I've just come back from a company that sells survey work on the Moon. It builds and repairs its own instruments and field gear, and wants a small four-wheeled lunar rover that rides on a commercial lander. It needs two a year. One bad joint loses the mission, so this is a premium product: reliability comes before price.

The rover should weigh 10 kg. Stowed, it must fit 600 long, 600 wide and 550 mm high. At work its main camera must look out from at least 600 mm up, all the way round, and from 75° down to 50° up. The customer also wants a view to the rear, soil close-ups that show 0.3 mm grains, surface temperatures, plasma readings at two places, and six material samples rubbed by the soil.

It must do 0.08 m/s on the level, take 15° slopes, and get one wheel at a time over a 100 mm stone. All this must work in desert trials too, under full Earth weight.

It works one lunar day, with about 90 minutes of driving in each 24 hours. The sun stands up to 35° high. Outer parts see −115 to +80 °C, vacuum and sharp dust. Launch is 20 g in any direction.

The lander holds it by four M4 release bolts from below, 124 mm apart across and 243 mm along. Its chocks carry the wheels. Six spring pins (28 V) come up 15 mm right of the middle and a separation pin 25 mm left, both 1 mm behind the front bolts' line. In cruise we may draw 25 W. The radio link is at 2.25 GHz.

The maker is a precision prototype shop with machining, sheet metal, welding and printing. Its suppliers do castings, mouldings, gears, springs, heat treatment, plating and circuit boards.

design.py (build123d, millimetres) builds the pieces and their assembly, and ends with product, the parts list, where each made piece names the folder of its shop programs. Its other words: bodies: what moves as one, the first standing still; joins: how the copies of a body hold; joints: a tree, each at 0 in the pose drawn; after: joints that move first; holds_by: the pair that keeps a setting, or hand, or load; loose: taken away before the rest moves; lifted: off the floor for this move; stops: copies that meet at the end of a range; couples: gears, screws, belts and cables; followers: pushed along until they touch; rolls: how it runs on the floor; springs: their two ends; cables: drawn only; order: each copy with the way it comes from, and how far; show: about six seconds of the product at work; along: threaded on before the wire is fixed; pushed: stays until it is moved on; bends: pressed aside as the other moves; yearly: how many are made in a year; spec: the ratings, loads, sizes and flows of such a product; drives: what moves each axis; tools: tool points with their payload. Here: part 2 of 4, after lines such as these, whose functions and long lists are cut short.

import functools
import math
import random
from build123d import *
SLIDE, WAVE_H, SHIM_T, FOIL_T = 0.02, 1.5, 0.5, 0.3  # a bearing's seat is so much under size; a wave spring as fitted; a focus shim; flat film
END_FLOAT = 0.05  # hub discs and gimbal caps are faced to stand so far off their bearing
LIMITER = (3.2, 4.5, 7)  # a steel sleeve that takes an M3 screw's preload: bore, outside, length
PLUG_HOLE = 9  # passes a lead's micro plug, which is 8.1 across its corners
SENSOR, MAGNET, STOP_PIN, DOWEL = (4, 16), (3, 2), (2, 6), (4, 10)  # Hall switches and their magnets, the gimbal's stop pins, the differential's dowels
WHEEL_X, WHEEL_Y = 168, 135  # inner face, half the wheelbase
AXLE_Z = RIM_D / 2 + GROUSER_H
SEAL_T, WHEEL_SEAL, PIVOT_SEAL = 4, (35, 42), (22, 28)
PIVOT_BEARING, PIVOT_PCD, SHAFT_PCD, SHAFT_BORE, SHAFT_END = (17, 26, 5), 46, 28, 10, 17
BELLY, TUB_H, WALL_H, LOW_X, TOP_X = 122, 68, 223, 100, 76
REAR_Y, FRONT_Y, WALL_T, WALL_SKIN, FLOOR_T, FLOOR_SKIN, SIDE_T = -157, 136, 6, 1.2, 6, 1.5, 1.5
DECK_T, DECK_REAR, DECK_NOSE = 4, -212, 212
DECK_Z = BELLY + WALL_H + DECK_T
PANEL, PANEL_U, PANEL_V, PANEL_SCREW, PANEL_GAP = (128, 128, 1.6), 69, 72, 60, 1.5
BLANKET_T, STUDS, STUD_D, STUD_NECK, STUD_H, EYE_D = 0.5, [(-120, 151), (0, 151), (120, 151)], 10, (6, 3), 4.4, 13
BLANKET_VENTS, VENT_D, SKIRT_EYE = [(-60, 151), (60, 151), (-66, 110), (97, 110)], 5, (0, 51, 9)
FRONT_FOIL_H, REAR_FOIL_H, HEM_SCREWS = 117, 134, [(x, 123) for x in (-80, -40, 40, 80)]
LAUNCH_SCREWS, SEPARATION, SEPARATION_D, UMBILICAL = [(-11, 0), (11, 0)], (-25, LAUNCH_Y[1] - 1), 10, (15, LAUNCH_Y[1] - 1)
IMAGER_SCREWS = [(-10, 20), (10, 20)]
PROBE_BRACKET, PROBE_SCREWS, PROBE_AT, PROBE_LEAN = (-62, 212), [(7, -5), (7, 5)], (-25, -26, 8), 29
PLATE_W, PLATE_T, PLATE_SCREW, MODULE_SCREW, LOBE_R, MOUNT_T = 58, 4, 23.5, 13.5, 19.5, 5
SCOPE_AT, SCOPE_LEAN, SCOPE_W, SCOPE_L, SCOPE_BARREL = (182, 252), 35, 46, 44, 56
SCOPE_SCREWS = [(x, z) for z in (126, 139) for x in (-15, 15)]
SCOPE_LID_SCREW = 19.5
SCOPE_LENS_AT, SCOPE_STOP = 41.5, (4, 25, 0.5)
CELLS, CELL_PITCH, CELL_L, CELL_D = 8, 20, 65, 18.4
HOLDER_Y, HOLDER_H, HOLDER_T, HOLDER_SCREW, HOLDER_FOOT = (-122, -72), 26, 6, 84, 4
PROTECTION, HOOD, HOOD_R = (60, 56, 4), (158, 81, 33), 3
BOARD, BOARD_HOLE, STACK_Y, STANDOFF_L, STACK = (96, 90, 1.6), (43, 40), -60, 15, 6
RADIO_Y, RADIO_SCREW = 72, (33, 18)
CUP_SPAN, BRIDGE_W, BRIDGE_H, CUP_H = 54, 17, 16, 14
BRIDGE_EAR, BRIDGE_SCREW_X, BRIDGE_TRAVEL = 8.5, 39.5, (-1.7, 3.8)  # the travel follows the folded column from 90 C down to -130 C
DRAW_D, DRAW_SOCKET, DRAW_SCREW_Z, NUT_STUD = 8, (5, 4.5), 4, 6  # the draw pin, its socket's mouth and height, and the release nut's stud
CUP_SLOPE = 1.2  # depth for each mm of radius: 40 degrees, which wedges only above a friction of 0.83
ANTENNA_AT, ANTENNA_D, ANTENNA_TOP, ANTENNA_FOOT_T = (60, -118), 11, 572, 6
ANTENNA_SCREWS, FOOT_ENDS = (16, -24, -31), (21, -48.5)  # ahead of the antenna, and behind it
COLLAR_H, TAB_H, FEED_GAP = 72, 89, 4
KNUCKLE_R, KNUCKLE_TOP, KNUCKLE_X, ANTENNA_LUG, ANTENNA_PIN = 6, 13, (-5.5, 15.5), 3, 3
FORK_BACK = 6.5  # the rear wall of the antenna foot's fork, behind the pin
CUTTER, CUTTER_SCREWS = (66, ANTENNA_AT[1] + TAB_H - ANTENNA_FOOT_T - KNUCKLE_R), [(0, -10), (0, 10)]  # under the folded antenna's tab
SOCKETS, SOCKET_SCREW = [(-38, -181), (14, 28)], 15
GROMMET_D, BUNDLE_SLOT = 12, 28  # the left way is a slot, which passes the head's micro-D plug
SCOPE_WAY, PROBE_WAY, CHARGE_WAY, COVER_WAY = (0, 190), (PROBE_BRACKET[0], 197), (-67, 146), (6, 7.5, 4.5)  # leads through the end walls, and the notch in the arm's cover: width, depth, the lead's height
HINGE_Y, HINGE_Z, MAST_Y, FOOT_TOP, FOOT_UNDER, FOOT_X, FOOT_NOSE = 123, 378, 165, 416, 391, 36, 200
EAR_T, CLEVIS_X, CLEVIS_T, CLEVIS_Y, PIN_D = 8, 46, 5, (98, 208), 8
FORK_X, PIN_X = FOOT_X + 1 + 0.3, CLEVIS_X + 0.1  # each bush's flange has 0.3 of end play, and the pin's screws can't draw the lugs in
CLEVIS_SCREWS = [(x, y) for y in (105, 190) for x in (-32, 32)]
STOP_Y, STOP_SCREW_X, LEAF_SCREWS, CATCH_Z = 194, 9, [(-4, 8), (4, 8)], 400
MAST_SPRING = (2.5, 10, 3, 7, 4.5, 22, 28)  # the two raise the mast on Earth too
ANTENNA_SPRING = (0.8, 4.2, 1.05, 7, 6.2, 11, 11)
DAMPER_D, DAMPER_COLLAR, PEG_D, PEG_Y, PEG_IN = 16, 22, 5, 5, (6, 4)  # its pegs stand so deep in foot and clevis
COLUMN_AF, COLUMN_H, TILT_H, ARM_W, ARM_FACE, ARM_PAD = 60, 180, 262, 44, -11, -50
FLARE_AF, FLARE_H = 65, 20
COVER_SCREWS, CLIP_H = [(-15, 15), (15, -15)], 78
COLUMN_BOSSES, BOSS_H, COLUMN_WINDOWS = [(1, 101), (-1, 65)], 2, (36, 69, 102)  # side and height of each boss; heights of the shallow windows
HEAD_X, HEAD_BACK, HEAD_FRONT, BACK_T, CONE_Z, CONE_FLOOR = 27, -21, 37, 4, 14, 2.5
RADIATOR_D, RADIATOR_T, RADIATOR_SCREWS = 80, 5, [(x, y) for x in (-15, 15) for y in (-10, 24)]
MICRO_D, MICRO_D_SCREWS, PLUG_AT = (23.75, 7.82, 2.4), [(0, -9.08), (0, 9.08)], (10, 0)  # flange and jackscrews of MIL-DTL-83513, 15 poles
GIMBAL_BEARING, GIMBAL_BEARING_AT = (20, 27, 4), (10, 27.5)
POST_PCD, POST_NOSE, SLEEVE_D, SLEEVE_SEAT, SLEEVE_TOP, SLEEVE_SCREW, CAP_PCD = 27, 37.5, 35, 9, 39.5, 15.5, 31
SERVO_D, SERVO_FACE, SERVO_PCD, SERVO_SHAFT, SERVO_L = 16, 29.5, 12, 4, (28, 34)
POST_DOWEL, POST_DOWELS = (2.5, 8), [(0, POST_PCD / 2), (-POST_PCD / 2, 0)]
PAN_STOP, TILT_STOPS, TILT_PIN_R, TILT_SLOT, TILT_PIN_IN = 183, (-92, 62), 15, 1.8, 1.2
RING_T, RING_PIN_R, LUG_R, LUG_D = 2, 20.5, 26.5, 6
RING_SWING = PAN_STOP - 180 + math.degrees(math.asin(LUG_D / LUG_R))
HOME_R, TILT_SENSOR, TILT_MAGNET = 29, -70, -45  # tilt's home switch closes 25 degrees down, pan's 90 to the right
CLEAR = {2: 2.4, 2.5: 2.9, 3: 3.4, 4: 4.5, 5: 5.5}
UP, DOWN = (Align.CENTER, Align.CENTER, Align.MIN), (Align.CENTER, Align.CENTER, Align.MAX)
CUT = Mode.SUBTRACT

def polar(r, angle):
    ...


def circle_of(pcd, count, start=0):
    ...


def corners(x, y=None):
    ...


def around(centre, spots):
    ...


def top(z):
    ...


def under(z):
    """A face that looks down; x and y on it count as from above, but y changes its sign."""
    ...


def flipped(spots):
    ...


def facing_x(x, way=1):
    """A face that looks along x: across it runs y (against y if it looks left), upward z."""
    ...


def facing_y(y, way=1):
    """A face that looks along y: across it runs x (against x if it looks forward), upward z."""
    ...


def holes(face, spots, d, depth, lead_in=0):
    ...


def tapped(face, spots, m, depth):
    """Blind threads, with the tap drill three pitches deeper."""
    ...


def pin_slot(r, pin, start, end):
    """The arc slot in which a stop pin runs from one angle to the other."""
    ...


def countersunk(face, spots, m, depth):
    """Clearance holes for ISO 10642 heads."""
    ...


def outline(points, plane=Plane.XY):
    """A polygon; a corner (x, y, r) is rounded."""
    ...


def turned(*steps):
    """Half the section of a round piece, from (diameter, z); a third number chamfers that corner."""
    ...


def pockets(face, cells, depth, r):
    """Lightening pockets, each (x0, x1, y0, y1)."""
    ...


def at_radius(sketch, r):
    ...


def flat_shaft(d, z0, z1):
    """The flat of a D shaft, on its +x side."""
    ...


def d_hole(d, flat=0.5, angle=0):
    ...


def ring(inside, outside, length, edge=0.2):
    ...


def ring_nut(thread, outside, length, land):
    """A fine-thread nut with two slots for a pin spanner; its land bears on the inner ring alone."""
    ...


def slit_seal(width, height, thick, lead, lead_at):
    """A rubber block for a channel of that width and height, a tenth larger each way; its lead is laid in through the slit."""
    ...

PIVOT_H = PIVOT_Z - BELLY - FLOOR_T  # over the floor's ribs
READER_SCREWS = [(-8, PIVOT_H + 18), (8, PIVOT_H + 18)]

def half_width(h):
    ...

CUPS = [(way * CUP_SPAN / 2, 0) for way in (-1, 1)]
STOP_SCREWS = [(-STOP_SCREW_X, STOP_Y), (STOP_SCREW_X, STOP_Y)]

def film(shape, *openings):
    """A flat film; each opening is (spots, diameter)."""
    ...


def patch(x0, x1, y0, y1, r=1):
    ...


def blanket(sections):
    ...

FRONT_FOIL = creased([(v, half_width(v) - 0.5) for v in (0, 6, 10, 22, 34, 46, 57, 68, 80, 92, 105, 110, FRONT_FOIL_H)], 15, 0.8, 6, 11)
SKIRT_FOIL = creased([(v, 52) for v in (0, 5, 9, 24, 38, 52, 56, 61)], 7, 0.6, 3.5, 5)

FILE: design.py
def make_hem_tape():
    """Lies along the rear blanket's upper hem."""
    return film(outline([(way * (half_width(h) - 1), h, 0.5) for way, h in ((-1, REAR_FOIL_H - 8), (1, REAR_FOIL_H - 8), (1, REAR_FOIL_H), (-1, REAR_FOIL_H))]))


def make_front_blanket():
    with BuildPart() as foil:
        blanket(FRONT_FOIL)
    return foil.part


def make_skirt_blanket():
    with BuildPart() as foil:
        blanket(SKIRT_FOIL)
        holes(top(20), [SKIRT_EYE[:2]], SKIRT_EYE[2], 22)
    return foil.part


def make_blanket_stud():
    with BuildPart() as stud:
        revolve(turned((CLEAR[3], 0), (STUD_NECK[0], 0), STUD_NECK, (STUD_D, STUD_NECK[1]), (STUD_D, STUD_H, 0.8), (CLEAR[3], STUD_H)), Axis.Z)
    return stud.part


# ---------------------------------------------------------------- battery and boards
CELL_X = [(k - (CELLS - 1) / 2) * CELL_PITCH for k in range(CELLS)]


def make_cell_holder():
    """Touches the floor only with a small foot at each end, so that little of the cells' heat gets out"""
    with BuildPart() as holder:
        with BuildSketch():
            with Locations((0, -HOLDER_FOOT / 2)):
                RectangleRounded(2 * HOLDER_SCREW + 8, HOLDER_H + HOLDER_FOOT, 1)
            add(patch(4 - HOLDER_SCREW, HOLDER_SCREW - 4, -HOLDER_H, -HOLDER_H / 2, 5.5), mode=CUT)
        extrude(amount=HOLDER_T / 2, both=True)
        holes(top(HOLDER_T / 2), [(x, 0) for x in CELL_X], CELL_D + 0.2, HOLDER_T)
        holes(facing_y(HOLDER_H / 2), [(-HOLDER_SCREW, 0), (HOLDER_SCREW, 0)], CLEAR[3], HOLDER_H + HOLDER_FOOT)
    return holder.part


def make_battery_blanket():
    length, width, height = HOOD
    arch = lambda t: outline([(-width / 2 - t, -height), (width / 2 + t, -height), (width / 2 + t, t, HOOD_R + t), (-width / 2 - t, t, HOOD_R + t)], Plane.YZ)
    with BuildPart() as hood:
        extrude(arch(FOIL_T), length / 2, both=True)
        extrude(arch(0), length / 2, both=True, mode=CUT)
    return hood.part


def bus_strip(cells):
    with BuildPart() as strip:
        with BuildSketch():
            RectangleRounded((cells - 1) * CELL_PITCH + 8, 8, 2)
        extrude(amount=0.3)
    return strip.part


def make_long_bus_strip():
    return bus_strip(4)


def make_short_bus_strip():
    return bus_strip(2)


# Where each board's side-entry plugs stand: (x, y, the way that the mouth faces, JST series and poles). Plugs that are alike may be swapped without harm
POWER_PLUGS = {"battery": (-27, -38, 270, "VH2"), "arming": (-12, -38, 270, "VH3"), "release": (4, -38, 270, "XH2"), "control": (23, -38, 270, "PH10"),
               "cutter": (41, -20, 0, "EH4"), "heater": (41, 2, 0, "EH3"), "separation": (-41, -18, 180, "PH5"), "charger": (-41, 0, 180, "XH3"),
               "motors 1": (-27, 38, 90, "XH4"), "motors 2": (-10, 38, 90, "XH4"), "probe": (5.5, 38, 90, "PH2"), "computer": (23, 38, 90, "XH5")}
CHARGER_PLUGS = {"solar 1": (41, -12, 0, "EH2"), "solar 2": (41, 12, 0, "EH2"), "solar 3": (-41, 12, 180, "EH2"), "solar 4": (-41, -12, 180, "EH2"),
                 "pad": (-2, -38, 270, "XH6"), "socket": (-24, -38, 270, "XH6"), "heater": (22, -38, 270, "EH5"), "pack": (-20, 38, 90, "XH3")}
MOTOR_PLUGS = {"supply": (-24, -38, 270, "XH4"), "bus": (0, -38, 270, "ZH4"), "rear wheel": (-24, 38, 90, "PH6"), "front wheel": (0, 38, 90, "PH6"), "gimbal": (24, 38, 90, "PH7"),
               "angle": (41, 0, 0, "PH4"), "home": (41, 18, 0, "PH3")}
PROBE_PLUGS = {"upper needle": (-26, -38, 270, "ZH2"), "lower needle": (2, -38, 270, "ZH2"), "supply": (6, 38, 90, "PH2"), "data": (-16, 38, 90, "ZH3")}


def bare_board():
    with BuildPart() as board:
        with BuildSketch():
            Rectangle(*BOARD[:2])
        extrude(amount=BOARD[2])
        holes(top(BOARD[2]), corners(*BOARD_HOLE), 3.2, BOARD[2])
    return board.part


def make_power_board():
    return bare_board()


def make_charger_board():
    return bare_board()


def make_motor_board():
    return bare_board()


def make_probe_board():
    return bare_board()


# ---------------------------------------------------------------- cameras and instruments
def make_camera_plate():
    with BuildPart() as plate:
        with BuildSketch():
            RectangleRounded(PLATE_W, PLATE_W, 3)
        extrude(amount=PLATE_T)
        holes(top(PLATE_T), [(0, 0)], 17, PLATE_T)
        holes(top(PLATE_T), corners(PLATE_SCREW), CLEAR[3], PLATE_T)
        holes(top(PLATE_T), corners(MODULE_SCREW), CLEAR[2.5], PLATE_T)
        holes(top(PLATE_T), circle_of(2 * LOBE_R, 4), 2.5, PLATE_T)
    return plate.part


def make_lens_mount():
    with BuildPart() as mount:
        with BuildSketch() as cross:
            Circle(13)
            SlotCenterToCenter(2 * LOBE_R, 9)
            SlotCenterToCenter(2 * LOBE_R, 9, rotation=90)
            fillet(at_radius(cross, 13), 4.5)
        extrude(amount=MOUNT_T)
        holes(top(MOUNT_T), [(0, 0)], 16, MOUNT_T)
        holes(top(MOUNT_T), circle_of(2 * LOBE_R, 4), CLEAR[2.5], MOUNT_T)
    return mount.part


LENS_SPIGOT = [(11, -8), (16, -8, 0.6), (16, -2), (14.4, -2), (14.4, 0)]  # M16 x 1 with its relief
BARREL_L, LENS_D, LENS_T, HOOD_D = 25, 36, 5, 46


def make_lens_barrel():
    with BuildPart() as barrel:
        revolve(turned(*LENS_SPIGOT, (23, 0), (23, 5), (42, 14), (42, BARREL_L, 0.3), (LENS_D + 0.1, BARREL_L, 0.3), (LENS_D + 0.1, BARREL_L - LENS_T), (33, BARREL_L - LENS_T),
                       (33, 14), (16, 6), (11, 6)), Axis.Z)
    return barrel.part


def make_lens_hood():
    with BuildPart() as hood:
        revolve(turned((42.1, -9, 0.3), (HOOD_D, -9, 0.3), (HOOD_D, 3, 0.5), (37, 3), (33, 0), (42.1, 0)), Axis.Z)
    return hood.part


SCOPE = Pos(0, *SCOPE_AT) * Rot(SCOPE_LEAN, 0, 0)  # its z runs up the optical axis from the housing's lower face
SCOPE_BACK = Plane(SCOPE.inverse() * Pos(0, FRONT_Y, BELLY) * facing_y(0, -1).location)


def make_microscope_housing():
    half = SCOPE_W / 2
    (_, y0, z0), (_, y1, z1) = (SCOPE_BACK.from_local_coords((0, h, 0)) for h in (118, 148))
    with BuildPart() as housing:
        extrude(outline([(half, 0), (half, SCOPE_L), (-half, SCOPE_L), (y1, z1), (y0, z0), (-half, 0)], Plane.YZ), half, both=True)
        pockets(top(SCOPE_L), [(-18.5, 18.5, -18.5, 18.5)], SCOPE_L - 8, 4.5)
        holes(top(8), [(0, 0)], 16, 8)
        holes(top(8), corners(MODULE_SCREW), CLEAR[2.5], 8)
        tapped(top(SCOPE_L), corners(SCOPE_LID_SCREW), 2, 5)
        tapped(SCOPE_BACK, SCOPE_SCREWS, 3, 7)
    return housing.part


def make_microscope_lid():
    with BuildPart() as lid:
        with BuildSketch():
            RectangleRounded(SCOPE_W, SCOPE_W, 1)
        extrude(amount=1.5)
        holes(top(1.5), corners(SCOPE_LID_SCREW), CLEAR[2], 1.5)
        holes(top(1.5), [(0, 0)], PLUG_HOLE, 1.5)
    return lid.part


def make_microscope_radiator():
    with BuildPart() as plate:
        with BuildSketch():
            RectangleRounded(40, 42, 2)
        extrude(amount=1.5)
    return plate.part


def make_microscope_barrel():
    shoulder = SCOPE_LENS_AT - SCOPE_STOP[2]
    with BuildPart() as barrel:
        revolve(turned(*LENS_SPIGOT, (30, 0, 0.5), (30, SCOPE_BARREL, 0.5), (25.1, SCOPE_BARREL, 0.3), (25.1, shoulder), (23, shoulder), (23, 4), (11, 4)), Axis.Z)
    return barrel.part


def make_microscope_stop():
    with BuildPart() as stop:
        Cylinder(SCOPE_STOP[1] / 2, SCOPE_STOP[2], align=UP)
        holes(top(SCOPE_STOP[2]), [(0, 0)], SCOPE_STOP[0], SCOPE_STOP[2])
    return stop.part


def make_probe_bracket():
    """Holds the upper plasma needle out from the rear wall, whose face is y = 0."""
    x, y, z = PROBE_AT
    with BuildPart() as bracket:
        Box(24, 4, 20, align=(Align.CENTER, Align.MAX, Align.CENTER))
        extrude(outline([(-11, -2), (x - 2, y + 4), (x + 5, y - 2), (0, -2)], top(-1)), 11)
        with Locations(Pos(x, y, z) * Rot(0, -PROBE_LEAN, 0)):
            Cylinder(7, 9, align=DOWN)
            Cylinder(4.1, 40, mode=CUT)
            Cylinder(7, 12, align=UP, mode=CUT)
        holes(facing_y(-4, -1), PROBE_SCREWS, CLEAR[3], 4)
    return bracket.part


def make_probe_insulator():
    with BuildPart() as body:
        revolve(turned((4, -25), (6, -25), (8, -14), (8, 0), (11, 0), (11, 3, 0.3), (8, 3), (8, 14), (4.5, 25), (2.1, 25), (2.1, 10), (4, 10)), Axis.Z)
    return body.part


NEEDLE_D, NEEDLE_L = 2, 95


def make_probe_needle():
    with BuildPart() as needle:
        Cylinder(NEEDLE_D / 2, NEEDLE_L, align=UP)
    return needle.part


# ---------------------------------------------------------------- deck fittings
def make_stow_bridge():
    """Carries the two cups and the release nut that hold the folded mast for launch. The slots in its ears ride on two sleeves, under their washers:
    so it holds the head down and across, and follows the column's length. The preload closes within bridge and head, and doesn't bear on the slide."""
    with BuildPart() as bridge:
        with BuildSketch():
            SlotCenterToCenter(CUP_SPAN + 2 * BRIDGE_EAR, BRIDGE_W)
            with GridLocations(2 * BRIDGE_SCREW_X, 0, 2, 1):
                SlotCenterToCenter(BRIDGE_TRAVEL[1] - BRIDGE_TRAVEL[0], LIMITER[1] + 0.1, rotation=90, mode=CUT)
        extrude(amount=LIMITER[2] - 0.1)
        with BuildSketch():
            SlotCenterToCenter(CUP_SPAN, BRIDGE_W)
        extrude(amount=BRIDGE_H)
        tapped(top(BRIDGE_H), CUPS, 4, 9)
        holes(top(BRIDGE_H), [(0, 0)], DRAW_D, BRIDGE_H, lead_in=0.3)
        holes(facing_y(-BRIDGE_W / 2, -1), [(0, DRAW_SCREW_Z)], 5, BRIDGE_W / 2)
        holes(facing_y(BRIDGE_W / 2), [(-14, BRIDGE_H / 2), (14, BRIDGE_H / 2)], 9, BRIDGE_W)
    return bridge.part


def make_draw_pin():
    """The release nut is screwed into it, and both are pushed up on to the stow bolt, by 0.5 to 1.5. Then the cone of the preload screw, turned from behind the rover,
    bears on the lower flank of its socket, which keys it too: 0.7 N m draw the cones into the cups with 400 N"""
    d, (mouth, height) = DRAW_D - 0.08, DRAW_SOCKET
    with BuildPart() as pin:
        revolve(turned((0, 0.5), (d, 0.5, 0.4), (d, BRIDGE_H, 0.4), (0, BRIDGE_H)), Axis.Z)
        tapped(top(BRIDGE_H), [(0, 0)], 4, NUT_STUD + 1.2)
        holes(facing_y(-d / 2, -1), [(0, height)], 1.5, mouth / 2 - 0.3, lead_in=(mouth - 1.5) / 2)
    return pin.part


def make_stow_cup():
    with BuildPart() as cup:
        revolve(turned((CLEAR[4], 0), (16, 0, 0.3), (16, 5), (19, CUP_H), (16, CUP_H), (10, CUP_H - 3 * CUP_SLOPE), (10, 5), (8.96, 5), (CLEAR[4], 2.77)), Axis.Z)
    return cup.part


def spring_wire(sizes, way):
    """A torsion spring about x: from the tip of its upright moving leg, round the pin, to the tip of its fixed leg, which points down."""
    _, radius, pitch, turns, x, moving, fixed = sizes
    length = pitch * turns
    coil = Plane((way * (x + length), 0, 0), x_dir=(0, 1, 0), z_dir=(-way, 0, 0)) * Edge.make_helix(pitch, length, radius, lefthand=way < 0)
    return [Edge.make_line(coil @ 0 + (0, 0, moving), coil @ 0), coil, Edge.make_line(coil @ 1, coil @ 1 - (0, 0, fixed))]


def leg_hole(sizes, way):
    _, radius, pitch, turns, x = sizes[:5]
    return way * (x + pitch * turns), radius


def fixed_leg_hole(sizes, way):
    _, radius, _, _, x = sizes[:5]
    return way * x, radius


def torsion_spring(sizes, way):
    """Raises its link once that is let go; folding winds it tighter."""
    wire = Wire(spring_wire(sizes, way))
    with BuildPart() as spring:
        with BuildSketch(Plane(wire @ 0, z_dir=wire % 0)):
            Circle(sizes[0] / 2)
        sweep(path=wire, clean=False)
    return spring.part


# The antenna folds forward, beside the mast. For launch a cord ties its tab to the cutter under the deck, which melts it once the mast is up.
# Its hinge's pieces count from the pin, with y to the rear
FOOT_SPAN = (KNUCKLE_X[0] - 0.2 - ANTENNA_LUG, KNUCKLE_X[1] + 0.2 + ANTENNA_LUG)


def make_antenna_foot():
    seat, base = -KNUCKLE_R, -KNUCKLE_R - ANTENNA_FOOT_T
    with BuildPart() as foot:
        nose, tail = (-y for y in FOOT_ENDS)
        side = [(nose, base), (tail, base), (tail, seat), (11, seat, 4), (11, 5), (-5, 5, 4.5), (-5, seat, 4), (nose, seat)]
        extrude(outline(side, facing_x(FOOT_SPAN[0])), FOOT_SPAN[1] - FOOT_SPAN[0], dir=(1, 0, 0))
        pockets(top(5), [(KNUCKLE_X[0] - 0.2, KNUCKLE_X[1] + 0.2, -30, FORK_BACK)], 5 - seat, 2.1)
        holes(top(seat), [fixed_leg_hole(ANTENNA_SPRING, 1)], ANTENNA_SPRING[0] + 0.4, ANTENNA_FOOT_T)
        holes(facing_x(FOOT_SPAN[1]), [(0, 0)], ANTENNA_PIN + 0.1, 30)
        countersunk(top(seat), [(0, -ANTENNA_SCREWS[0])], 3, ANTENNA_FOOT_T)
        holes(top(seat), [(0, -y) for y in ANTENNA_SCREWS[1:]], CLEAR[3], ANTENNA_FOOT_T)
    return foot.part


COAX_BEND, COAX_OUT = 6, 9.5  # the coax leaves the knuckle to the rear, so high over the pin


def make_antenna_knuckle():
    """Its heel stands on the foot when the antenna is up, and its chin lies on the foot when it is folded."""
    with BuildPart() as knuckle:
        extrude(outline([(-KNUCKLE_R, 6), (6, 6), (6, 5), (10, 5), (10, 8), (6, KNUCKLE_TOP), (-KNUCKLE_R, KNUCKLE_TOP)], facing_x(KNUCKLE_X[0])), KNUCKLE_X[1] - KNUCKLE_X[0], dir=(1, 0, 0))
        extrude(outline([(-4.5, 6), (-4.5, -4.5, 4.4), (4.5, -4.5, 4.4), (4.5, 6)], Plane.YZ), -KNUCKLE_X[0], both=True)
        with Locations(top(KNUCKLE_TOP)):
            Cylinder(ANTENNA_D / 2 - 0.65, 12, align=UP)
        holes(facing_x(6), [(0, 0)], ANTENNA_PIN + 0.3, 12)
        holes(top(KNUCKLE_TOP), around(leg_hole(ANTENNA_SPRING, 1), [(0, -0.2)]), ANTENNA_SPRING[0] + 0.6, KNUCKLE_TOP - 6)  # the spring's leg bears on its rear wall
        with BuildLine(Plane.YZ) as way:
            FilletPolyline((0, KNUCKLE_TOP + 13), (0, COAX_OUT), (11, COAX_OUT), radius=COAX_BEND)
        with BuildSketch(top(KNUCKLE_TOP + 13)):
            Circle(1.4)
        sweep(path=way.line, mode=CUT)
    return knuckle.part


def make_antenna_spring():
    return torsion_spring(ANTENNA_SPRING, 1)


def make_tie_clevis():
    """Two eyes to which the cable loop of the folded mast is lashed on the ground."""
    tail = FOOT_ENDS[1] + 0.5
    with BuildPart() as clevis:
        extrude(outline([(-20, 0), (-20, 4), (tail + 10.5, 4, 2.1), (tail + 8.5, 25, 3.9), (tail, 25, 3.9), (tail, 0)], Plane.YZ), 7, both=True)
        with Locations((0, tail + 5.5, 12)):
            Box(7, 20, 20, align=UP, mode=CUT)
        holes(facing_x(7), [(tail + 4.2, 20.5)], 3.4, 14)
        holes(top(4), [(0, y) for y in ANTENNA_SCREWS[1:]], CLEAR[3], 4)
    return clevis.part


# A coaxial sleeve dipole for 2.25 GHz, each arm three quarters of a wave long. The coax runs up inside the skirt, which chokes its braid;
# at the feed its braid is soldered to the skirt's plated rim, and its core to the rod's. Its last quarter wave is of 75 ohm, for the match
ANTENNA_L = ANTENNA_TOP - DECK_Z - ANTENNA_FOOT_T - KNUCKLE_R - KNUCKLE_TOP
ARM_L = (ANTENNA_L - FEED_GAP) / 2


def make_antenna_rod():
    with BuildPart() as rod:
        with BuildSketch():
            Circle(ANTENNA_D / 2)
            Circle(ANTENNA_D / 2 - 0.5, mode=CUT)
        extrude(amount=ARM_L)
    return rod.part


def make_antenna_feed():
    """Joins skirt and rod, and keeps them apart; the coax ends in its window"""
    spigot, end = ANTENNA_D - 1.3, FEED_GAP / 2 + 12
    with BuildPart() as feed:
        revolve(turned((3, -end), (spigot, -end, 0.5), (spigot, -FEED_GAP / 2), (ANTENNA_D, -FEED_GAP / 2), (ANTENNA_D, FEED_GAP / 2), (spigot, FEED_GAP / 2), (spigot, end, 0.5), (3, end)), Axis.Z)
        Box(3, ANTENNA_D, FEED_GAP + 3, align=(Align.CENTER, Align.MIN, Align.CENTER), mode=CUT)
    return feed.part


def make_antenna_tip():
    with BuildPart() as tip:
        revolve(turned((0, -5), (ANTENNA_D - 1.1, -5, 0.3), (ANTENNA_D - 1.1, 0), (ANTENNA_D, 0), (ANTENNA_D, 1.5, 0.5), (0, 1.5)), Axis.Z)
    return tip.part


def make_antenna_sleeve():
    """An insulating sleeve with a flat ear."""
    with BuildPart() as sleeve:
        Cylinder(7, 33, align=UP)
        with Locations((9, 0, 17)):
            Box(9, 5, 24)
        holes(top(33), [(0, 0)], ANTENNA_D + 0.3, 33)
    return sleeve.part


def make_antenna_collar():
    return ring(ANTENNA_D + 0.1, 14, 12, 0.3)


def make_antenna_tab():
    with BuildPart() as tab:
        Cylinder(7, 10)
        with BuildSketch(Plane.XZ):
            with Locations((9.5, 0)):
                SlotOverall(19, 10)
        extrude(amount=2, both=True)
        holes(top(5), [(0, 0)], ANTENNA_D + 0.3, 10)
        holes(facing_y(-2, -1), [(14.5, 0)], 2.4, 4)
    return tab.part


# ---------------------------------------------------------------- mast hinge; its pieces count from the middle of the pin
BASE, SEAT, NOSE, AXIS_Y = DECK_Z - HINGE_Z, FOOT_UNDER - HINGE_Z, FOOT_NOSE - HINGE_Y, MAST_Y - HINGE_Y
FROM_PIN = lambda spots: around((0, -HINGE_Y), spots)


def make_mast_clevis():
    y0, y1, floor = CLEVIS_Y[0] - HINGE_Y, CLEVIS_Y[1] - HINGE_Y, BASE + CLEVIS_T
    with BuildPart() as clevis:
        with BuildSketch(Plane.YZ):
            Circle(13)
            add(outline([(y0, BASE), (y1, BASE), (y1, floor), (36, floor, 12), polar(13, 40), (0, 0), polar(13, 155), (y0, floor)]))
        extrude(amount=CLEVIS_X, both=True)
        with Locations((0, 0, floor)):
            Box(2 * FORK_X, 200, 50, align=UP, mode=CUT)
        holes(facing_x(CLEVIS_X), [(0, 0)], PIN_D, 2 * CLEVIS_X)
        holes(top(floor), FROM_PIN(CLEVIS_SCREWS), CLEAR[4], CLEVIS_T)
        holes(top(floor), [(0, -PEG_Y), (0, PEG_Y)], PEG_D + 0.1, CLEVIS_T)
        holes(top(floor), [fixed_leg_hole(MAST_SPRING, way) for way in (1, -1)], MAST_SPRING[0] + 0.4, CLEVIS_T)
        countersunk(under(BASE), flipped(FROM_PIN(STOP_SCREWS)), 3, CLEVIS_T)
    return clevis.part

def make_mast_foot():
    height = FOOT_TOP - HINGE_Z
    with BuildPart() as foot:
        with BuildSketch(Plane.YZ):
            Circle(11)
            add(outline([polar(11, 157), (0, 0), polar(11, -40), (24, SEAT, 8), (NOSE, SEAT), (NOSE, height, 2), (6, height, 4)]))
        extrude(amount=FOOT_X, both=True)
        with Locations((0, 0, SEAT)):
            Box(2 * (FOOT_X - EAR_T), 80, 30, align=DOWN, mode=CUT)
        for way in (1, -1):
            pockets(facing_x(way * FOOT_X, way), [(*sorted((way * a, way * b)), SEAT + 4, height - 4) for a, b in ((24, 46), (50, 72))], 4, 3.5)
        holes(facing_x(FOOT_X), [(0, 0)], PIN_D + 2, 2 * FOOT_X)
        holes(top(height), [(0, AXIS_Y)], GIMBAL_BEARING[0], 7)
        holes(under(SEAT), [(0, -AXIS_Y)], 38, height - SEAT - 7)
        holes(top(height), around((0, AXIS_Y), circle_of(POST_PCD, 4, 45)), LIMITER[1] + 0.1, LIMITER[2])
        holes(top(height), around((0, AXIS_Y), POST_DOWELS), POST_DOWEL[0], LIMITER[2])
        holes(under(SEAT), flipped([leg_hole(MAST_SPRING, way) for way in (1, -1)]), MAST_SPRING[0] + 0.4, 11)
        holes(under(SEAT), flipped([(0, PEG_Y)]), PEG_D + 0.1, PEG_IN[0] + 1)
        holes(facing_y(NOSE), [(0, CATCH_Z - HINGE_Z)], 3.1, 8)
        holes(top(height), [(0, AXIS_Y + RING_PIN_R)], STOP_PIN[0] + 0.1, STOP_PIN[1] - RING_T)
        holes(top(height), [(LUG_R, AXIS_Y)], SENSOR[0] + 0.1, height - SEAT)
        holes(under(SEAT), flipped(FROM_PIN([(0, STOP_Y)])), MAGNET[0] + 0.1, MAGNET[1] + 0.2)
    return foot.part


def make_hinge_pin():
    with BuildPart() as pin:
        revolve(turned((0, -PIN_X), (PIN_D - 0.05, -PIN_X, 0.5), (PIN_D - 0.05, PIN_X, 0.5), (0, PIN_X)), Axis.Z)
        tapped(top(PIN_X), [(0, 0)], 4, 8)
        tapped(under(-PIN_X), [(0, 0)], 4, 8)
    return pin.part


def make_hinge_washer():
    with BuildPart() as washer:
        revolve(turned((CLEAR[4], 0), (19, 0), (19, 3.5, 1.5), (8.5, 3.5), (8.5, 1.5), (CLEAR[4], 1.5)), Axis.Z)
    return washer.part


def make_right_spring():
    return torsion_spring(MAST_SPRING, 1)


def make_left_spring():
    return torsion_spring(MAST_SPRING, -1)


STOP_H = FOOT_UNDER - DECK_Z - CLEVIS_T


def make_mast_stop():
    """The raised mast's foot stands on it, and a Hall switch in its top reports that; the latch is screwed to a pad on its front (z up is forward)."""
    half = FOOT_NOSE - STOP_Y
    with BuildPart() as stop:
        with BuildSketch():
            Rectangle(26, STOP_H, align=(Align.CENTER, Align.MIN))
            with Locations((0, 23)):
                RectangleRounded(16, 18, 4.5, mode=CUT)
        extrude(amount=half, both=True)
        with Locations((0, 12, half)):
            Box(30, STOP_H, 0.5, align=(Align.CENTER, Align.MIN, Align.MAX), mode=CUT)
        holes(facing_y(STOP_H), [(0, 0)], SENSOR[0] + 0.1, 8)
        tapped(facing_y(0, -1), [(-STOP_SCREW_X, 0), (STOP_SCREW_X, 0)], 3, 7)
        holes(top(half), LEAF_SCREWS, 2.5, 2 * half)
    return stop.part


LEAF_W, LEAF_T, LEAF_L, LEAF_TIP, LEAF_FLARE, LEAF_R = 16, 0.5, 50, 7, 30, 2.5
LEAF_EYE = (CATCH_Z - DECK_Z - CLEVIS_T - 0.7, 5)  # middle and height of the window
LEAF_SET = 1.2  # the screws' slots set the window 0.3 over the pin


def make_latch_leaf():
    """The catch pin pushes its flared tip aside and drops into the window; a finger pulls the tip to fold the mast again."""
    with BuildPart() as leaf:
        with BuildSketch(Plane.YZ):
            with BuildLine():
                lead = Line((2, 0), (LEAF_L, 0))
                bend = JernArc(lead @ 1, lead % 1, LEAF_R + LEAF_T, LEAF_FLARE)
                tip = PolarLine(bend @ 1, LEAF_TIP, LEAF_FLARE)
                inner = PolarLine(tip @ 1, LEAF_T, LEAF_FLARE + 90)
                back = PolarLine(inner @ 1, LEAF_TIP, LEAF_FLARE + 180)
                curl = JernArc(back @ 1, back % 1, LEAF_R, -LEAF_FLARE)
                Polyline(curl @ 1, (2, LEAF_T), (2, 0))
            make_face()
        extrude(amount=LEAF_W / 2, both=True)
        with BuildSketch(), Locations(*LEAF_SCREWS):
            SlotCenterToCenter(LEAF_SET, CLEAR[2.5], rotation=90)
        extrude(amount=LEAF_T, mode=CUT)
        pockets(top(LEAF_T), [(-2.5, 2.5, LEAF_EYE[0] - LEAF_EYE[1] / 2, LEAF_EYE[0] + LEAF_EYE[1] / 2)], LEAF_T, 1)
    return leaf.part


# ---------------------------------------------------------------- pan and tilt drives
TILT_PIN_AT = SLEEVE_SEAT - 3 + TILT_PIN_IN - STOP_PIN[1]


def make_gimbal_post():
    """Holds the gearmotor by its pilot, and carries the sleeve's bearings on its outside. Its lip keeps pan's stop ring down; tilt's stop pin stands in its flange.
    Two dowels clock it, and its screws clamp it on steel sleeves that are bonded into the polymer, so neither creep nor cold slackens them."""
    seat, (first, second), width = GIMBAL_BEARING[0] - SLIDE, GIMBAL_BEARING_AT, GIMBAL_BEARING[2]
    with BuildPart() as post:
        revolve(turned((SERVO_D + 0.2, -2, 0.3), (19.95, -2, 0.3), (19.95, 0), (34, 0, 0.3), (34, RING_T + 0.3), (37, RING_T + 0.3), (37, 5, 0.3), (22, 5), (22, first), (seat, first), (seat, second + width),
                       (18.4, second + width), (18.4, second + width + 2), (seat, second + width + 2), (seat, POST_NOSE, 0.6), (7, POST_NOSE), (7, SERVO_FACE), (SERVO_D + 0.2, SERVO_FACE)), Axis.Z)
        holes(top(5), circle_of(POST_PCD, 4, 45), 3, 5)
        holes(top(5), POST_DOWELS, POST_DOWEL[0], 5)
        holes(top(5), [(TILT_PIN_R, 0)], STOP_PIN[0] + 0.1, 5 - TILT_PIN_AT)
        countersunk(top(POST_NOSE), circle_of(SERVO_PCD, 2), 2, POST_NOSE - SERVO_FACE)
    return post.part


def make_pan_ring():
    """The column's lug turns it by its tab, until its slot meets a pin in the foot: so the stop lets the column make a whole turn"""
    with BuildPart() as piece:
        with BuildSketch():
            Circle(LUG_R - LUG_D / 2 - 0.4)
            with Locations((0, -LUG_R + 2)):
                RectangleRounded(LUG_D, 10, 1)
            Circle(17.15, mode=CUT)
            add(pin_slot(RING_PIN_R, STOP_PIN[0], 90 - RING_SWING, 90 + RING_SWING), mode=CUT)
        extrude(amount=RING_T)
    return piece.part


def make_gimbal_sleeve():
    bore, foot = GIMBAL_BEARING[1], SLEEVE_SEAT - 3
    with BuildPart() as sleeve:
        revolve(turned((25, foot), (52, foot), (52, SLEEVE_SEAT), (SLEEVE_D, SLEEVE_SEAT), (SLEEVE_D, SLEEVE_TOP, 0.3), (bore, SLEEVE_TOP, 0.3), (bore, GIMBAL_BEARING_AT[0]), (25, GIMBAL_BEARING_AT[0])), Axis.Z)
        Box(39, 39, 2 * SLEEVE_TOP + 2, mode=Mode.INTERSECT)
        holes(top(SLEEVE_SEAT), corners(SLEEVE_SCREW), CLEAR[3], 3)
        tapped(top(SLEEVE_TOP), circle_of(CAP_PCD, 4), 2, 5)
        extrude(top(foot) * pin_slot(TILT_PIN_R, STOP_PIN[0], -TILT_STOPS[1], -TILT_STOPS[0]), TILT_SLOT, dir=(0, 0, 1), mode=CUT)
    return sleeve.part


def make_gimbal_cap():
    """Its spigot is the stop toward the post, as the sleeve's lip is the other way. The gearmotor's D shaft slides in it, and so bears torque only.
    It is loose in the sleeve and centres itself on the shaft before its screws are tightened"""
    reach, bore = SLEEVE_TOP - GIMBAL_BEARING_AT[1] - GIMBAL_BEARING[2] - END_FLOAT, GIMBAL_BEARING[1]
    with BuildPart() as cap:
        revolve(turned((0, 0), (24.8, 0), (24.8, -reach), (bore - 0.3, -reach, 0.2), (bore - 0.3, 0), (SLEEVE_D, 0), (SLEEVE_D, 2, 0.3), (13, 2), (13, 9, 0.3), (0, 9)), Axis.Z)
        extrude(d_hole(SERVO_SHAFT), 9, mode=CUT)
        holes(top(2), circle_of(CAP_PCD, 4), CLEAR[2], 2)
    return cap.part


def make_gimbal_nut():
    return ring_nut(GIMBAL_BEARING[0], 24, 6, 22)


def make_gimbal_spacer():
    """Shorter than the post spacer by the wave spring, which pushes the outer rings apart: its 45 N go through both rows of balls"""
    return ring(25, GIMBAL_BEARING[1] - 0.1, GIMBAL_BEARING_AT[1] - GIMBAL_BEARING_AT[0] - GIMBAL_BEARING[2] - WAVE_H)


def make_post_spacer():
    return ring(GIMBAL_BEARING[0] + 0.1, 22.1, GIMBAL_BEARING_AT[1] - GIMBAL_BEARING_AT[0] - GIMBAL_BEARING[2])


def octagon(across, plane):
    return outline([polar(across / 2 / math.cos(math.pi / 8), 22.5 + 45 * k) for k in range(8)], plane)


LUG_L = SLEEVE_SEAT - 0.6


def make_mast_column():
    half = COLUMN_AF / 2
    with BuildPart() as column:
        loft([octagon(FLARE_AF, Plane.XY), octagon(COLUMN_AF, top(FLARE_H)), octagon(COLUMN_AF, top(COLUMN_H))], ruled=True)
        extrude(outline([(half - 1, 0), (half + 9, 0), (half + 9, 5), (half - 1, FLARE_H + 4)], Plane.YZ), 7, both=True)
        with Locations((0, LUG_R)):
            Cylinder(LUG_D / 2, LUG_L, align=DOWN)
        holes(under(-LUG_L), [(0, -LUG_R)], MAGNET[0] + 0.2, MAGNET[1])
        arm = [(-half + 1, 116), (4, 116), (-13, 170), (-17, 216), (-17, TILT_H + 23, 3), (-42, TILT_H + 23), (ARM_PAD, TILT_H + 20), (ARM_PAD, TILT_H - 20), (-55, TILT_H - 30), (-55, 152)]
        extrude(outline(arm, Plane.XZ), ARM_W / 2, both=True)
        for way in (1, -1):  # facets that blend the arm into the column
            loft([outline([(-13, way * (half - 1)), (x, way * (ARM_W / 2 - 0.5)), (-19, way * (ARM_W / 2 - 0.5))], top(z)) for x, z in ((-21, 117), (-36, 148), (-30, 162))], ruled=True)
        extrude(outline([(-13, 174), (half + 1, 156), (half + 1, COLUMN_H + 1), (-13.5, COLUMN_H + 1)], Plane.XZ), half + 1, both=True, mode=CUT)
        extrude(outline([(-half - 1, 163), (-13, 174), (-13.5, COLUMN_H + 1), (-half - 1, COLUMN_H + 1)], Plane.XZ.offset(ARM_W / 2)), half, dir=(0, -1, 0), mode=CUT)
        extrude(outline([(-half - 1, 163), (-13, 174), (-13.5, COLUMN_H + 1), (-half - 1, COLUMN_H + 1)], Plane.XZ.offset(-ARM_W / 2)), half, dir=(0, 1, 0), mode=CUT)
        with Locations(facing_x(-17)), Locations((0, TILT_H)):
            Cone(20, 17, ARM_FACE + 17, align=UP)
        extrude(octagon(COLUMN_AF - 5, top(8)), 142, mode=CUT)
        extrude(outline([(-24, 126), (-10, 126), (-20, 175), (-21, TILT_H - 24), (-49, TILT_H - 24), (-52, TILT_H - 31), (-52, 153)], Plane.XZ), ARM_W / 2 - 3, both=True, mode=CUT)
        holes(under(0), [(0, 0)], SLEEVE_D + 0.6, 8)
        holes(top(COLUMN_H), [(7, 0)], 28, 32)
        holes(under(0), corners(SLEEVE_SCREW), 4, 6.5)
        holes(facing_x(ARM_FACE), [(0, TILT_H)], GIMBAL_BEARING[0] + 0.3, 7)
        holes(facing_x(ARM_FACE), around((0, TILT_H), circle_of(POST_PCD, 4, 45)), LIMITER[1] + 0.2, LIMITER[2])
        holes(facing_x(ARM_FACE), around((0, TILT_H), POST_DOWELS), POST_DOWEL[0], LIMITER[2])
        holes(facing_x(ARM_PAD, -1), [(0, TILT_H)], 34.6, ARM_FACE - ARM_PAD - 7)
        holes(facing_x(ARM_PAD, -1), around((0, TILT_H), COVER_SCREWS), 4, 6.5)
        holes(facing_x(ARM_FACE), around((0, TILT_H), [polar(HOME_R, TILT_SENSOR)]), SENSOR[0] + 0.3, 50)
        extrude(Rot(0, 0, -45) * facing_x(half).location * patch(-2, 2, 122, 144, 1.9), 4, both=True, mode=CUT)  # vent
        with Locations(facing_y(half)), Locations((0, CLIP_H)):
            Cylinder(5, 7, align=DOWN)
        holes(facing_y(half), [(0, CLIP_H)], 4, 7)
        for way, height in COLUMN_BOSSES:
            boss = facing_x(way * (half + BOSS_H), way)
            with Locations(boss), Locations((0, height)):
                Cylinder(4.5, 7, align=DOWN)
            holes(boss, [(0, height)], 4, 7)
        for height in COLUMN_WINDOWS:
            extrude(Rot(0, 0, 135) * facing_x(half).location * patch(-7, 7, height - 13, height + 13, 5), 0.8, both=True, mode=CUT)
        extrude(facing_x(-half, -1).location * patch(-4, 4, 93, 112, 3.9), 4, both=True, mode=CUT)
        holes(facing_x(-55, -1), [(0, 190)], 4, 4)
    return column.part


def make_arm_cover():
    """Closes the arm over the tilt motor's encoder; the lead lies in a notch in its lower side, so the cover comes off without it."""
    with BuildPart() as cover:
        with BuildSketch():
            RectangleRounded(40, 40, 3)
        extrude(amount=10)
        holes(under(0), [(0, 0)], 32, 8.5)
        holes(top(10), COVER_SCREWS, CLEAR[3], 10)
        with Locations((0, -20)):
            Box(COVER_WAY[0], 10, COVER_WAY[1], align=UP, mode=CUT)
    return cover.part


def make_cover_seal():
    """Bonded into the cover's notch, it shuts that round the lead; the arm squeezes it"""
    width, depth, lead_at = COVER_WAY
    return slit_seal(width, depth, 3, 2.5, depth - lead_at)


# ---------------------------------------------------------------- camera head; y is the optical axis
def make_head_housing():
    half, inner = PLATE_W / 2, PLATE_W / 2 - 4
    with BuildPart() as housing:
        with BuildSketch(facing_y(HEAD_FRONT)) as section:
            RectangleRounded(PLATE_W, PLATE_W, 3)
            with BuildSketch(mode=Mode.PRIVATE) as room:
                Rectangle(2 * inner, 2 * inner)
                with Locations(*corners(PLATE_SCREW)):
                    Circle(4, mode=CUT)
                fillet(room.vertices(), 4.5)
            add(room.sketch, mode=CUT)
        extrude(amount=HEAD_BACK - HEAD_FRONT)
        tapped(facing_y(HEAD_FRONT), corners(PLATE_SCREW), 3, 7)
        tapped(facing_y(HEAD_BACK, -1), corners(PLATE_SCREW), 3, 7)
        holes(facing_x(-half, -1), [(0, 0)], SLEEVE_D + 0.1, 8, lead_in=0.3)
        holes(facing_x(-half, -1), corners(SLEEVE_SCREW), 3, 8)
        holes(top(half), RADIATOR_SCREWS, 3, 8)
        holes(facing_x(-half, -1), [polar(HOME_R, 180 - TILT_MAGNET)], MAGNET[0] + 0.1, MAGNET[1])
        pockets(facing_x(half), [(PLUG_AT[0] - 3.6, PLUG_AT[0] + 3.6, -7.2, 7.2)], 8, 1.6)
        holes(facing_x(half), around(PLUG_AT, MICRO_D_SCREWS), 2, 8)
    return housing.part


def make_head_back():
    with BuildPart() as back:
        half = PLATE_W / 2
        wide = CUP_SPAN / 2 + 8
        extrude(outline([(-half, -half, 3), (half, -half, 3), (half, -4, 8), (wide, 4, 4), (wide, half, 4), (-wide, half, 4), (-wide, 4, 4), (-half, -4, 8)]), BACK_T)
        countersunk(top(BACK_T), corners(PLATE_SCREW), 3, BACK_T)
        holes(top(BACK_T), [(-CUP_SPAN / 2, CONE_Z), (CUP_SPAN / 2, CONE_Z)], 3, BACK_T)
        holes(top(BACK_T), [(0, CONE_Z)], 4, BACK_T)
    return back.part


CONE_SEAT = HINGE_Z + AXIS_Y + HEAD_BACK - BACK_T - DECK_Z - BRIDGE_H - CUP_H  # from the head's back to the cup's mouth, folded


def make_stow_cone():
    tip = CONE_SEAT + 2.5 * CUP_SLOPE
    with BuildPart() as cone:
        revolve(turned((CLEAR[3], 0), (15, 0, 0.3), (15, CONE_SEAT + 0.5 * CUP_SLOPE), (11, tip), (6, tip), (6, CONE_FLOOR), (CLEAR[3], CONE_FLOOR)), Axis.Z)
    return cone.part


def make_head_radiator():
    with BuildPart() as disc:
        revolve(turned((0, 0), (RADIATOR_D, 0, 0.5), (RADIATOR_D, RADIATOR_T, 1), (0, RADIATOR_T)), Axis.Z)
        countersunk(top(RADIATOR_T), RADIATOR_SCREWS, 3, RADIATOR_T)
    return disc.part


# ---------------------------------------------------------------- bought parts
@functools.cache
def make_screw(kind, m, length):
    """ISO 4762 cap, ISO 7380 button, ISO 10642 countersunk or ISO 4026 set screw."""
    head = {"ISO4762": [(m, 0), ({2: 3.8, 2.5: 4.5, 3: 5.5, 4: 7}[m], 0), ({2: 3.8, 2.5: 4.5, 3: 5.5, 4: 7}[m], m, 0.1 * m), (0, m)],
            "ISO7380": [(m, 0), (1.9 * m, 0), (1.9 * m, 0.1 * m), (1.55 * m, 0.36 * m), (0.95 * m, 0.55 * m), (0, 0.55 * m)],
            "ISO10642": [(m, -0.62 * m), (2.24 * m, 0), (0, 0)],
            "ISO4026": [(m, 0), (0, 0)]}[kind]
    with BuildPart() as screw:
        revolve(turned((0, -length), (m, -length, 0.12 * m), *head), Axis.Z)
        with BuildSketch(top(head[-1][1])):
            RegularPolygon(m * {"ISO4762": 0.8, "ISO4026": 0.5}.get(kind, 0.65) / 2, 6, major_radius=False)
        extrude(amount=-0.42 * m, mode=CUT)
    return screw.part


def bearing_rings(bore, outside, width):
    split = bore + 0.32 * (outside - bore)
    return ring(bore, split, width, 0.3), ring(split + 0.5, outside, width, 0.3)


def make_pin(d, length):
    with BuildPart() as pin:
        revolve(turned((0, 0), (d, 0, 0.1 * d), (d, length, 0.1 * d), (0, length)), Axis.Z)
    return pin.part


def lathe_part(*steps):
    with BuildPart() as piece:
        revolve(turned(*steps), Axis.Z)
    return piece.part


def lip_seal(shaft, bore):
    return lathe_part((shaft + 1.6, 0), (bore + 0.1, 0, 0.3), (bore + 0.1, SEAL_T), (bore - 2, SEAL_T), (bore - 2, 1), (shaft + 2.6, 1), (shaft + 1.2, SEAL_T), (shaft, SEAL_T), (shaft, SEAL_T - 0.8))


def wave_spring(inside, outside, thick):
    """Five waves and a gap, as it is fitted."""
    rise = lambda angle: (WAVE_H - thick) * (1 - math.cos(math.radians(5 * angle))) / 2
    section = lambda z: [(inside / 2, 0, z), (outside / 2, 0, z), (outside / 2, 0, z + thick), (inside / 2, 0, z + thick)]
    with BuildPart() as spring:
        loft([Face(Wire.make_polygon(section(rise(angle)))).rotate(Axis.Z, angle) for angle in range(0, 360, 9)], ruled=True)
    return spring.part


def make_wide_lens():
    back = LENS_T - BARREL_L
    with BuildPart() as lens:
        revolve(turned((0, back - 8), (10.9, back - 8, 0.3), (10.9, back + 7), (16, back + 7), (32, -5.5), (32, 0), (LENS_D, 0), (LENS_D, LENS_T), (0, LENS_T)), Axis.Z)
        with BuildSketch(Plane.XZ):
            with BuildLine():
                Polyline((0, LENS_T + 2), (0, LENS_T), (15, LENS_T))
                RadiusArc((15, LENS_T), (0, LENS_T + 2), -57.25)
            make_face()
        revolve(axis=Axis.Z)
    return lens.part


def make_solar_panel():
    with BuildPart() as panel:
        add(block(*PANEL))
        with Locations(top(PANEL[2])):  # the seams between its eight fields
            Box(1, 2 * PANEL_SCREW, 0.2, align=DOWN, mode=CUT)
            with GridLocations(0, PANEL_SCREW / 2, 1, 3):
                Box(2 * PANEL_SCREW, 1, 0.2, align=DOWN, mode=CUT)
            with GridLocations(PANEL_SCREW / 3, 0, 5, 1):  # each field is three cells
                Box(0.2, 2 * PANEL_SCREW, 0.2, align=DOWN, mode=CUT)
        holes(top(PANEL[2]), corners(PANEL_SCREW), CLEAR[2.5], PANEL[2])
    return panel.part


def make_battery_heater():
    """A moulded mat that lies against the cells' undersides"""
    with BuildPart() as mat:
        with Locations((0, 0, -CELL_D / 2 - 0.8)):
            Box(CELLS * CELL_PITCH - 8, 36, 2.5, align=UP)
        holes(facing_y(20), [(x, 0) for x in CELL_X], CELL_D + 0.04, 40)
    return mat.part


def make_deck_heater():
    """A foil with its thermostat, in a pocket under the deck"""
    with BuildPart() as foil:
        add(block(45, 55, FOIL_T, 3, DOWN))
        with Locations((0, -18)):
            add(block(12, 16, 4, 1, DOWN))
    return foil.part


def make_separation_switch():
    """Its plunger is drawn out, as it stands off the lander, whose pin reaches it through the floor"""
    return lathe_part((0, -14), (4, -14, 1), (4, -8), (SEPARATION_D, -8, 0.6), (SEPARATION_D, 0), (13, 0), (13, 16, 1), (0, 16))


def make_umbilical_pad():
    """Flat contacts for the spring pins of the lander, from which the rover simply lifts off"""
    with BuildPart() as pad:
        add(block(2 * SOCKET_SCREW + 7, 14, 3, 2))
        Cylinder(PLUG_HOLE / 2 - 0.1, FLOOR_T, align=DOWN)
        with Locations(top(3)), GridLocations(6, 5.5, 3, 2):
            Cylinder(2, 0.3, align=UP)
        holes(top(3), [(-SOCKET_SCREW, 0), (SOCKET_SCREW, 0)], CLEAR[3], 3)
    return pad.part


def make_release_nut():
    with BuildPart() as nut:
        revolve(turned((0, -NUT_STUD), (4, -NUT_STUD, 0.4), (4, 0), (17, 0), (17, 9), (12, CUP_H), (4.2, CUP_H, 1), (4.2, 2), (0, 2)), Axis.Z)
        with Locations((8.5, 0), (-8.5, 0)):  # flats for a 15 mm spanner
            Box(2, 17, 6, align=UP, mode=CUT)
    return nut.part


def make_preload_screw():
    """ISO 4027 M5 x 8, from the apex of its cone."""
    with BuildPart() as screw:
        revolve(turned((0, 0.6), (1.2, 0.6), (5, 2.5), (5, 8.6, 0.5), (0, 8.6)), Axis.Z)
        with BuildSketch(top(8.6)):
            RegularPolygon(1.25, 6, major_radius=False)
        extrude(amount=-3, mode=CUT)
    return screw.part


def make_lead_seal():
    """Shuts a half shaft's bore round the two wheel leads, and grips them; it is slit, and goes on after them"""
    with BuildPart() as seal:
        revolve(turned((0, 0), (SHAFT_BORE + 1, 0, 1), (SHAFT_BORE + 1, 7), (0, 7)), Axis.Z)
        holes(top(7), [(-2, 0), (2, 0)], 3, 7)
        with Locations((-5, 0), (5, 0)):
            Box(4, 0.1, 7, align=UP, mode=CUT)
    return seal.part


def damper_half(way, pegs, peg_end):
    """One half of the hinge's damper, about x: a barrel that guides one spring, a collar, and pegs that go up (way 1) or down"""
    end, root = FOOT_X - EAR_T - 0.3, math.sqrt((DAMPER_COLLAR / 2 + 0.2) ** 2 - (PEG_Y - PEG_D / 2) ** 2)
    with BuildPart() as half:
        section = turned((PIN_D + 0.1, 0.05), (DAMPER_COLLAR, 0.05), (DAMPER_COLLAR, 3, 0.3), (DAMPER_D, 3), (DAMPER_D, end, 0.3), (PIN_D + 0.1, end))
        revolve(facing_x(0, way) * section, Axis.X)
        with Locations(Rot(0, 90 - 90 * way, 0)):
            with Locations([(0, y, root) for y in pegs]):
                Cylinder(PEG_D / 2, peg_end - root, align=UP)
            with Locations([(0.05, y, 6) for y in pegs]):
                Box(2.9, PEG_D + 1, root - 4.6, align=(Align.MIN, Align.CENTER, Align.MIN))
    return half.part


def make_damper_case():
    return damper_half(1, [PEG_Y], SEAT + PEG_IN[0])


def make_damper_rotor():
    return damper_half(-1, [-PEG_Y, PEG_Y], PEG_IN[1] - BASE - CLEVIS_T)


def make_cord_cutter():
    with BuildPart() as cutter:
        add(block(12, 28, 6, 2, DOWN))
        holes(top(0), CUTTER_SCREWS, 3, 6)
        holes(top(0), [(0, 0)], 1.5, 6)
    return cutter.part


def make_microscope_lens():
    with BuildPart() as lens:
        with BuildSketch(Plane.XZ):
            with BuildLine():
                Polyline((0, 10.8), (0, 0), (12.5, 0), (12.5, 7.1))
                RadiusArc((12.5, 7.1), (0, 10.8), -23)
            make_face()
        revolve(axis=Axis.Z)
    return lens.part


def grommet(hole, bore, panel, lip=3):
    return lathe_part((bore, 1.5), (hole + 3, 1.5, 0.5), (hole + 3, 0), (hole, 0), (hole, -panel), (hole + lip, -panel), (hole + lip, -panel - 1.5, 1), (bore, -panel - 1.5))


def make_bundle_grommet():
    with BuildPart() as oval:
        for z, rim, height in ((0, 3, 1.5), (-DECK_T, 0, DECK_T), (-DECK_T - 1.5, 3, 1.5)):
            with BuildSketch(top(z)):
                SlotOverall(BUNDLE_SLOT + rim, GROMMET_D + rim, rotation=90)
            extrude(amount=height)
        holes(top(1.5), [(0, 0)], 9, DECK_T + 3)
    return oval.part


def gearmotor(d, gear, motor_d, motor, boss, shaft, pcd, screws, m):
    """Planetary gearhead, motor and encoder behind the face at z = 0"""
    with BuildPart() as case:
        revolve(turned((0, -gear - motor), (motor_d, -gear - motor, 0.8), (motor_d, -gear - motor + 8), (motor_d - 1, -gear - motor + 8), (motor_d - 1, -gear - motor + 9), (motor_d, -gear - motor + 9),
                       (motor_d, -gear - 0.5), (d - 1, -gear), (d, -gear), (d, 0, 0.4), (boss - SLIDE / 2, 0), (boss - SLIDE / 2, 2), (shaft + 0.05, 2), (shaft + 0.05, -8), (0, -8)), Axis.Z)
        holes(top(0), circle_of(pcd, screws, 45 * (screws > 2)), m, 5)
    return case.part


def output_shaft(d, length, flat):
    with BuildPart() as shaft:
        revolve(turned((0, -8), (d - 0.02, -8), (d - 0.02, length, 0.3), (0, length)), Axis.Z)
        flat_shaft(d - 0.02, length - flat, length)
    return shaft.part


def make_circlip():
    """DIN 471 for a 17 shaft."""
    with BuildPart() as clip:
        with BuildSketch():
            Circle(10.3)
            Circle(8.1, mode=CUT)
            with Locations((9, 0)):
                Rectangle(6, 2, mode=CUT)
        extrude(amount=1)
    return clip.part


def make_standoff(stud=True):
    with BuildPart() as standoff:
        with BuildSketch():
            RegularPolygon(2.75, 6, major_radius=False)
        extrude(amount=-STANDOFF_L)
        if stud:
            Cylinder(1.5, 6, align=UP)
        else:
            holes(top(0), [(0, 0)], 3, 7)
        holes(under(-STANDOFF_L), [(0, 0)], 3, 7)
    return standoff.part


def block(x, y, z, r=1.0, align=UP):
    with BuildPart() as piece:
        Box(x, y, z, align=align)
        fillet(piece.edges().filter_by(Axis.Z), r)
    return piece.part


def make_camera_module():
    with BuildPart() as module:
        add(block(35, 35, 18, 4, DOWN))
        holes(top(0), corners(MODULE_SCREW), 2.5, 6)
        holes(top(0), [(0, 0)], 18, 5)
    return module.part


def make_thermal_imager():
    with BuildPart() as imager:
        with Locations((0, 4, -WALL_T)):
            add(block(32, 42, 14, 3, DOWN))
        revolve(turned((0, -WALL_T), (28, -WALL_T), (28, 10, 1), (22, 10), (22, 22, 1), (15, 22), (12, 19), (0, 19)), Axis.Z)
        for z in (13, 17):
            revolve(turned((20.5, z), (23, z), (23, z + 1.5), (20.5, z + 1.5)), Axis.Z, mode=CUT)
        holes(top(-WALL_T), IMAGER_SCREWS, 3, 6)
    return imager.part


def make_arming_switch():
    with BuildPart() as switch:
        add(block(15, 22, 6, 2))
        Cylinder(4, 16, align=DOWN)
        with Locations(top(6)):
            Cylinder(4.5, 3, align=UP)
    return switch.part


def make_radio():
    with BuildPart() as radio:
        add(block(76, 46, 18, 3, DOWN))
        holes(top(0), corners(*RADIO_SCREW), 3, 8)
    return radio.part


def make_computer():
    with BuildPart() as card:
        add(bare_board())
        with Locations((-10, 0, BOARD[2])):
            Box(48, 56, 7, align=UP)
        with Locations((28, 0, BOARD[2])):
            Box(14, 14, 5, align=UP)
        with Locations((0, 40, BOARD[2]), (0, -40, BOARD[2])):
            Box(66, 8, 6, align=UP)
    return card.part


def make_angle_reader():
    with BuildPart() as reader:
        with Locations((0, PIVOT_H + 17, 0)):
            add(block(22, 10, 8))
        holes(top(8), READER_SCREWS, CLEAR[2], 8)
    return reader.part


def make_deck_socket():
    with BuildPart() as socket:
        add(block(2 * SOCKET_SCREW + 7, 14, 4, 2))
        add(block(22, 13, 19, 2))
        with Locations(top(7)), GridLocations(6, 13, 3, 2):
            Box(2.5, 1.6, 10, align=UP, mode=CUT)
        with Locations(top(19)), GridLocations(6, 5.5, 3, 2):
            Cylinder(1.6, 5, align=UP)
        holes(top(4), [(-SOCKET_SCREW, 0), (SOCKET_SCREW, 0)], CLEAR[3], 4)
    return socket.part


MATED, PLUG_L = MICRO_D[2] + 4.8, 21  # from the wall to the plug's flange, and on to its cable


def d_shell(length, width, z):
    """The keyed outline of a micro-D shell, whose ends lean by 10 degrees."""
    short = length / 2 - width * math.tan(math.radians(10))
    return outline([(-width / 2, -length / 2, 1.5), (width / 2, -short, 1.5), (width / 2, short, 1.5), (-width / 2, length / 2, 1.5)], top(z))


def make_head_socket():
    length, width, flange = MICRO_D
    with BuildPart() as socket:
        add(block(width, length, flange))
        add(block(6.86, 13.97, 5, 1.6, DOWN))
        extrude(d_shell(14, 6.38, flange), MATED - flange)
        extrude(d_shell(12.4, 4.8, flange), MATED - flange, mode=CUT)
        holes(top(flange), MICRO_D_SCREWS, CLEAR[2], flange)
    return socket.part


def make_jackpost():
    with BuildPart() as post:
        with BuildSketch():
            RegularPolygon(1.6, 6, major_radius=False)
        extrude(amount=MATED - MICRO_D[2])
        Cylinder(1, 6, align=DOWN)
        holes(top(MATED - MICRO_D[2]), [(0, 0)], 2, 4.2)
    return post.part


def make_head_plug():
    length, width, flange = MICRO_D
    with BuildPart() as plug:
        add(block(width, length, flange))
        extrude(d_shell(12.29, 4.7, -4.6), 4.6)
        add(block(width, 14, 12, 2))
        Cylinder(3.75, PLUG_L, align=UP)
        holes(top(flange), MICRO_D_SCREWS, CLEAR[2], flange)
    return plug.part


def make_cable_clip():
    with BuildPart() as clip:
        with BuildSketch(Plane.YZ):
            with Locations((11, 6.5)):
                Circle(6.5)
            with Locations((3, 1)):
                Rectangle(16, 2)
            with Locations((11, 6.5)):
                Circle(5.3, mode=CUT)
        extrude(amount=5, both=True)
        holes(top(2), [(0, 0)], CLEAR[3], 2)
    return clip.part


def make_cable_tie():
    """Round the head's bundle, whose axis is z."""
    with BuildPart() as tie:
        add(ring(5, 7, 2.5))
        with Locations((4.4, 0, -1.1)):
            add(block(3.6, 5, 4.7))
    return tie.part


def make_spare_plug():
    with BuildPart() as plug:
        add(block(17, 8, 16, 1.5, DOWN))
        with Locations((-3, 0, -16)):
            add(block(10, 7, 28, 2, DOWN))
    return plug.part


# ---------------------------------------------------------------- places
def frame(plane, turn=0):
    return plane.location * Rot(0, 0, turn)


def spread(frames, spots, z=0, flip=False):
    """A place at each spot of each frame; flip turns a screw's head to the other side."""
    return [f * Pos(x, y, z) * Rot(180 * flip, 0, 0) for f in frames for x, y in spots]


def along(frames, *heights):
    return [f * Pos(0, 0, z) for f in frames for z in heights]


def point(place, x=0, y=0, z=0):
    return [round(v, 2) for v in (place * Pos(x, y, z)).position]


def heading(place, way=(0, 0, 1)):
    return [round(v, 4) for v in (place * Pos(*way)).position - place.position]


HERE, SIDES = [Location()], (1, -1)  # right, left
CORNERS = [(way, y) for way in SIDES for y in (-WHEEL_Y, WHEEL_Y)]
WHEEL_NAMES = ["right rear wheel", "right front wheel", "left rear wheel", "left front wheel"]
DRIVES = [Pos(0, y, AXLE_Z) * frame(facing_x(way * WHEEL_X, way)) for way, y in CORNERS]
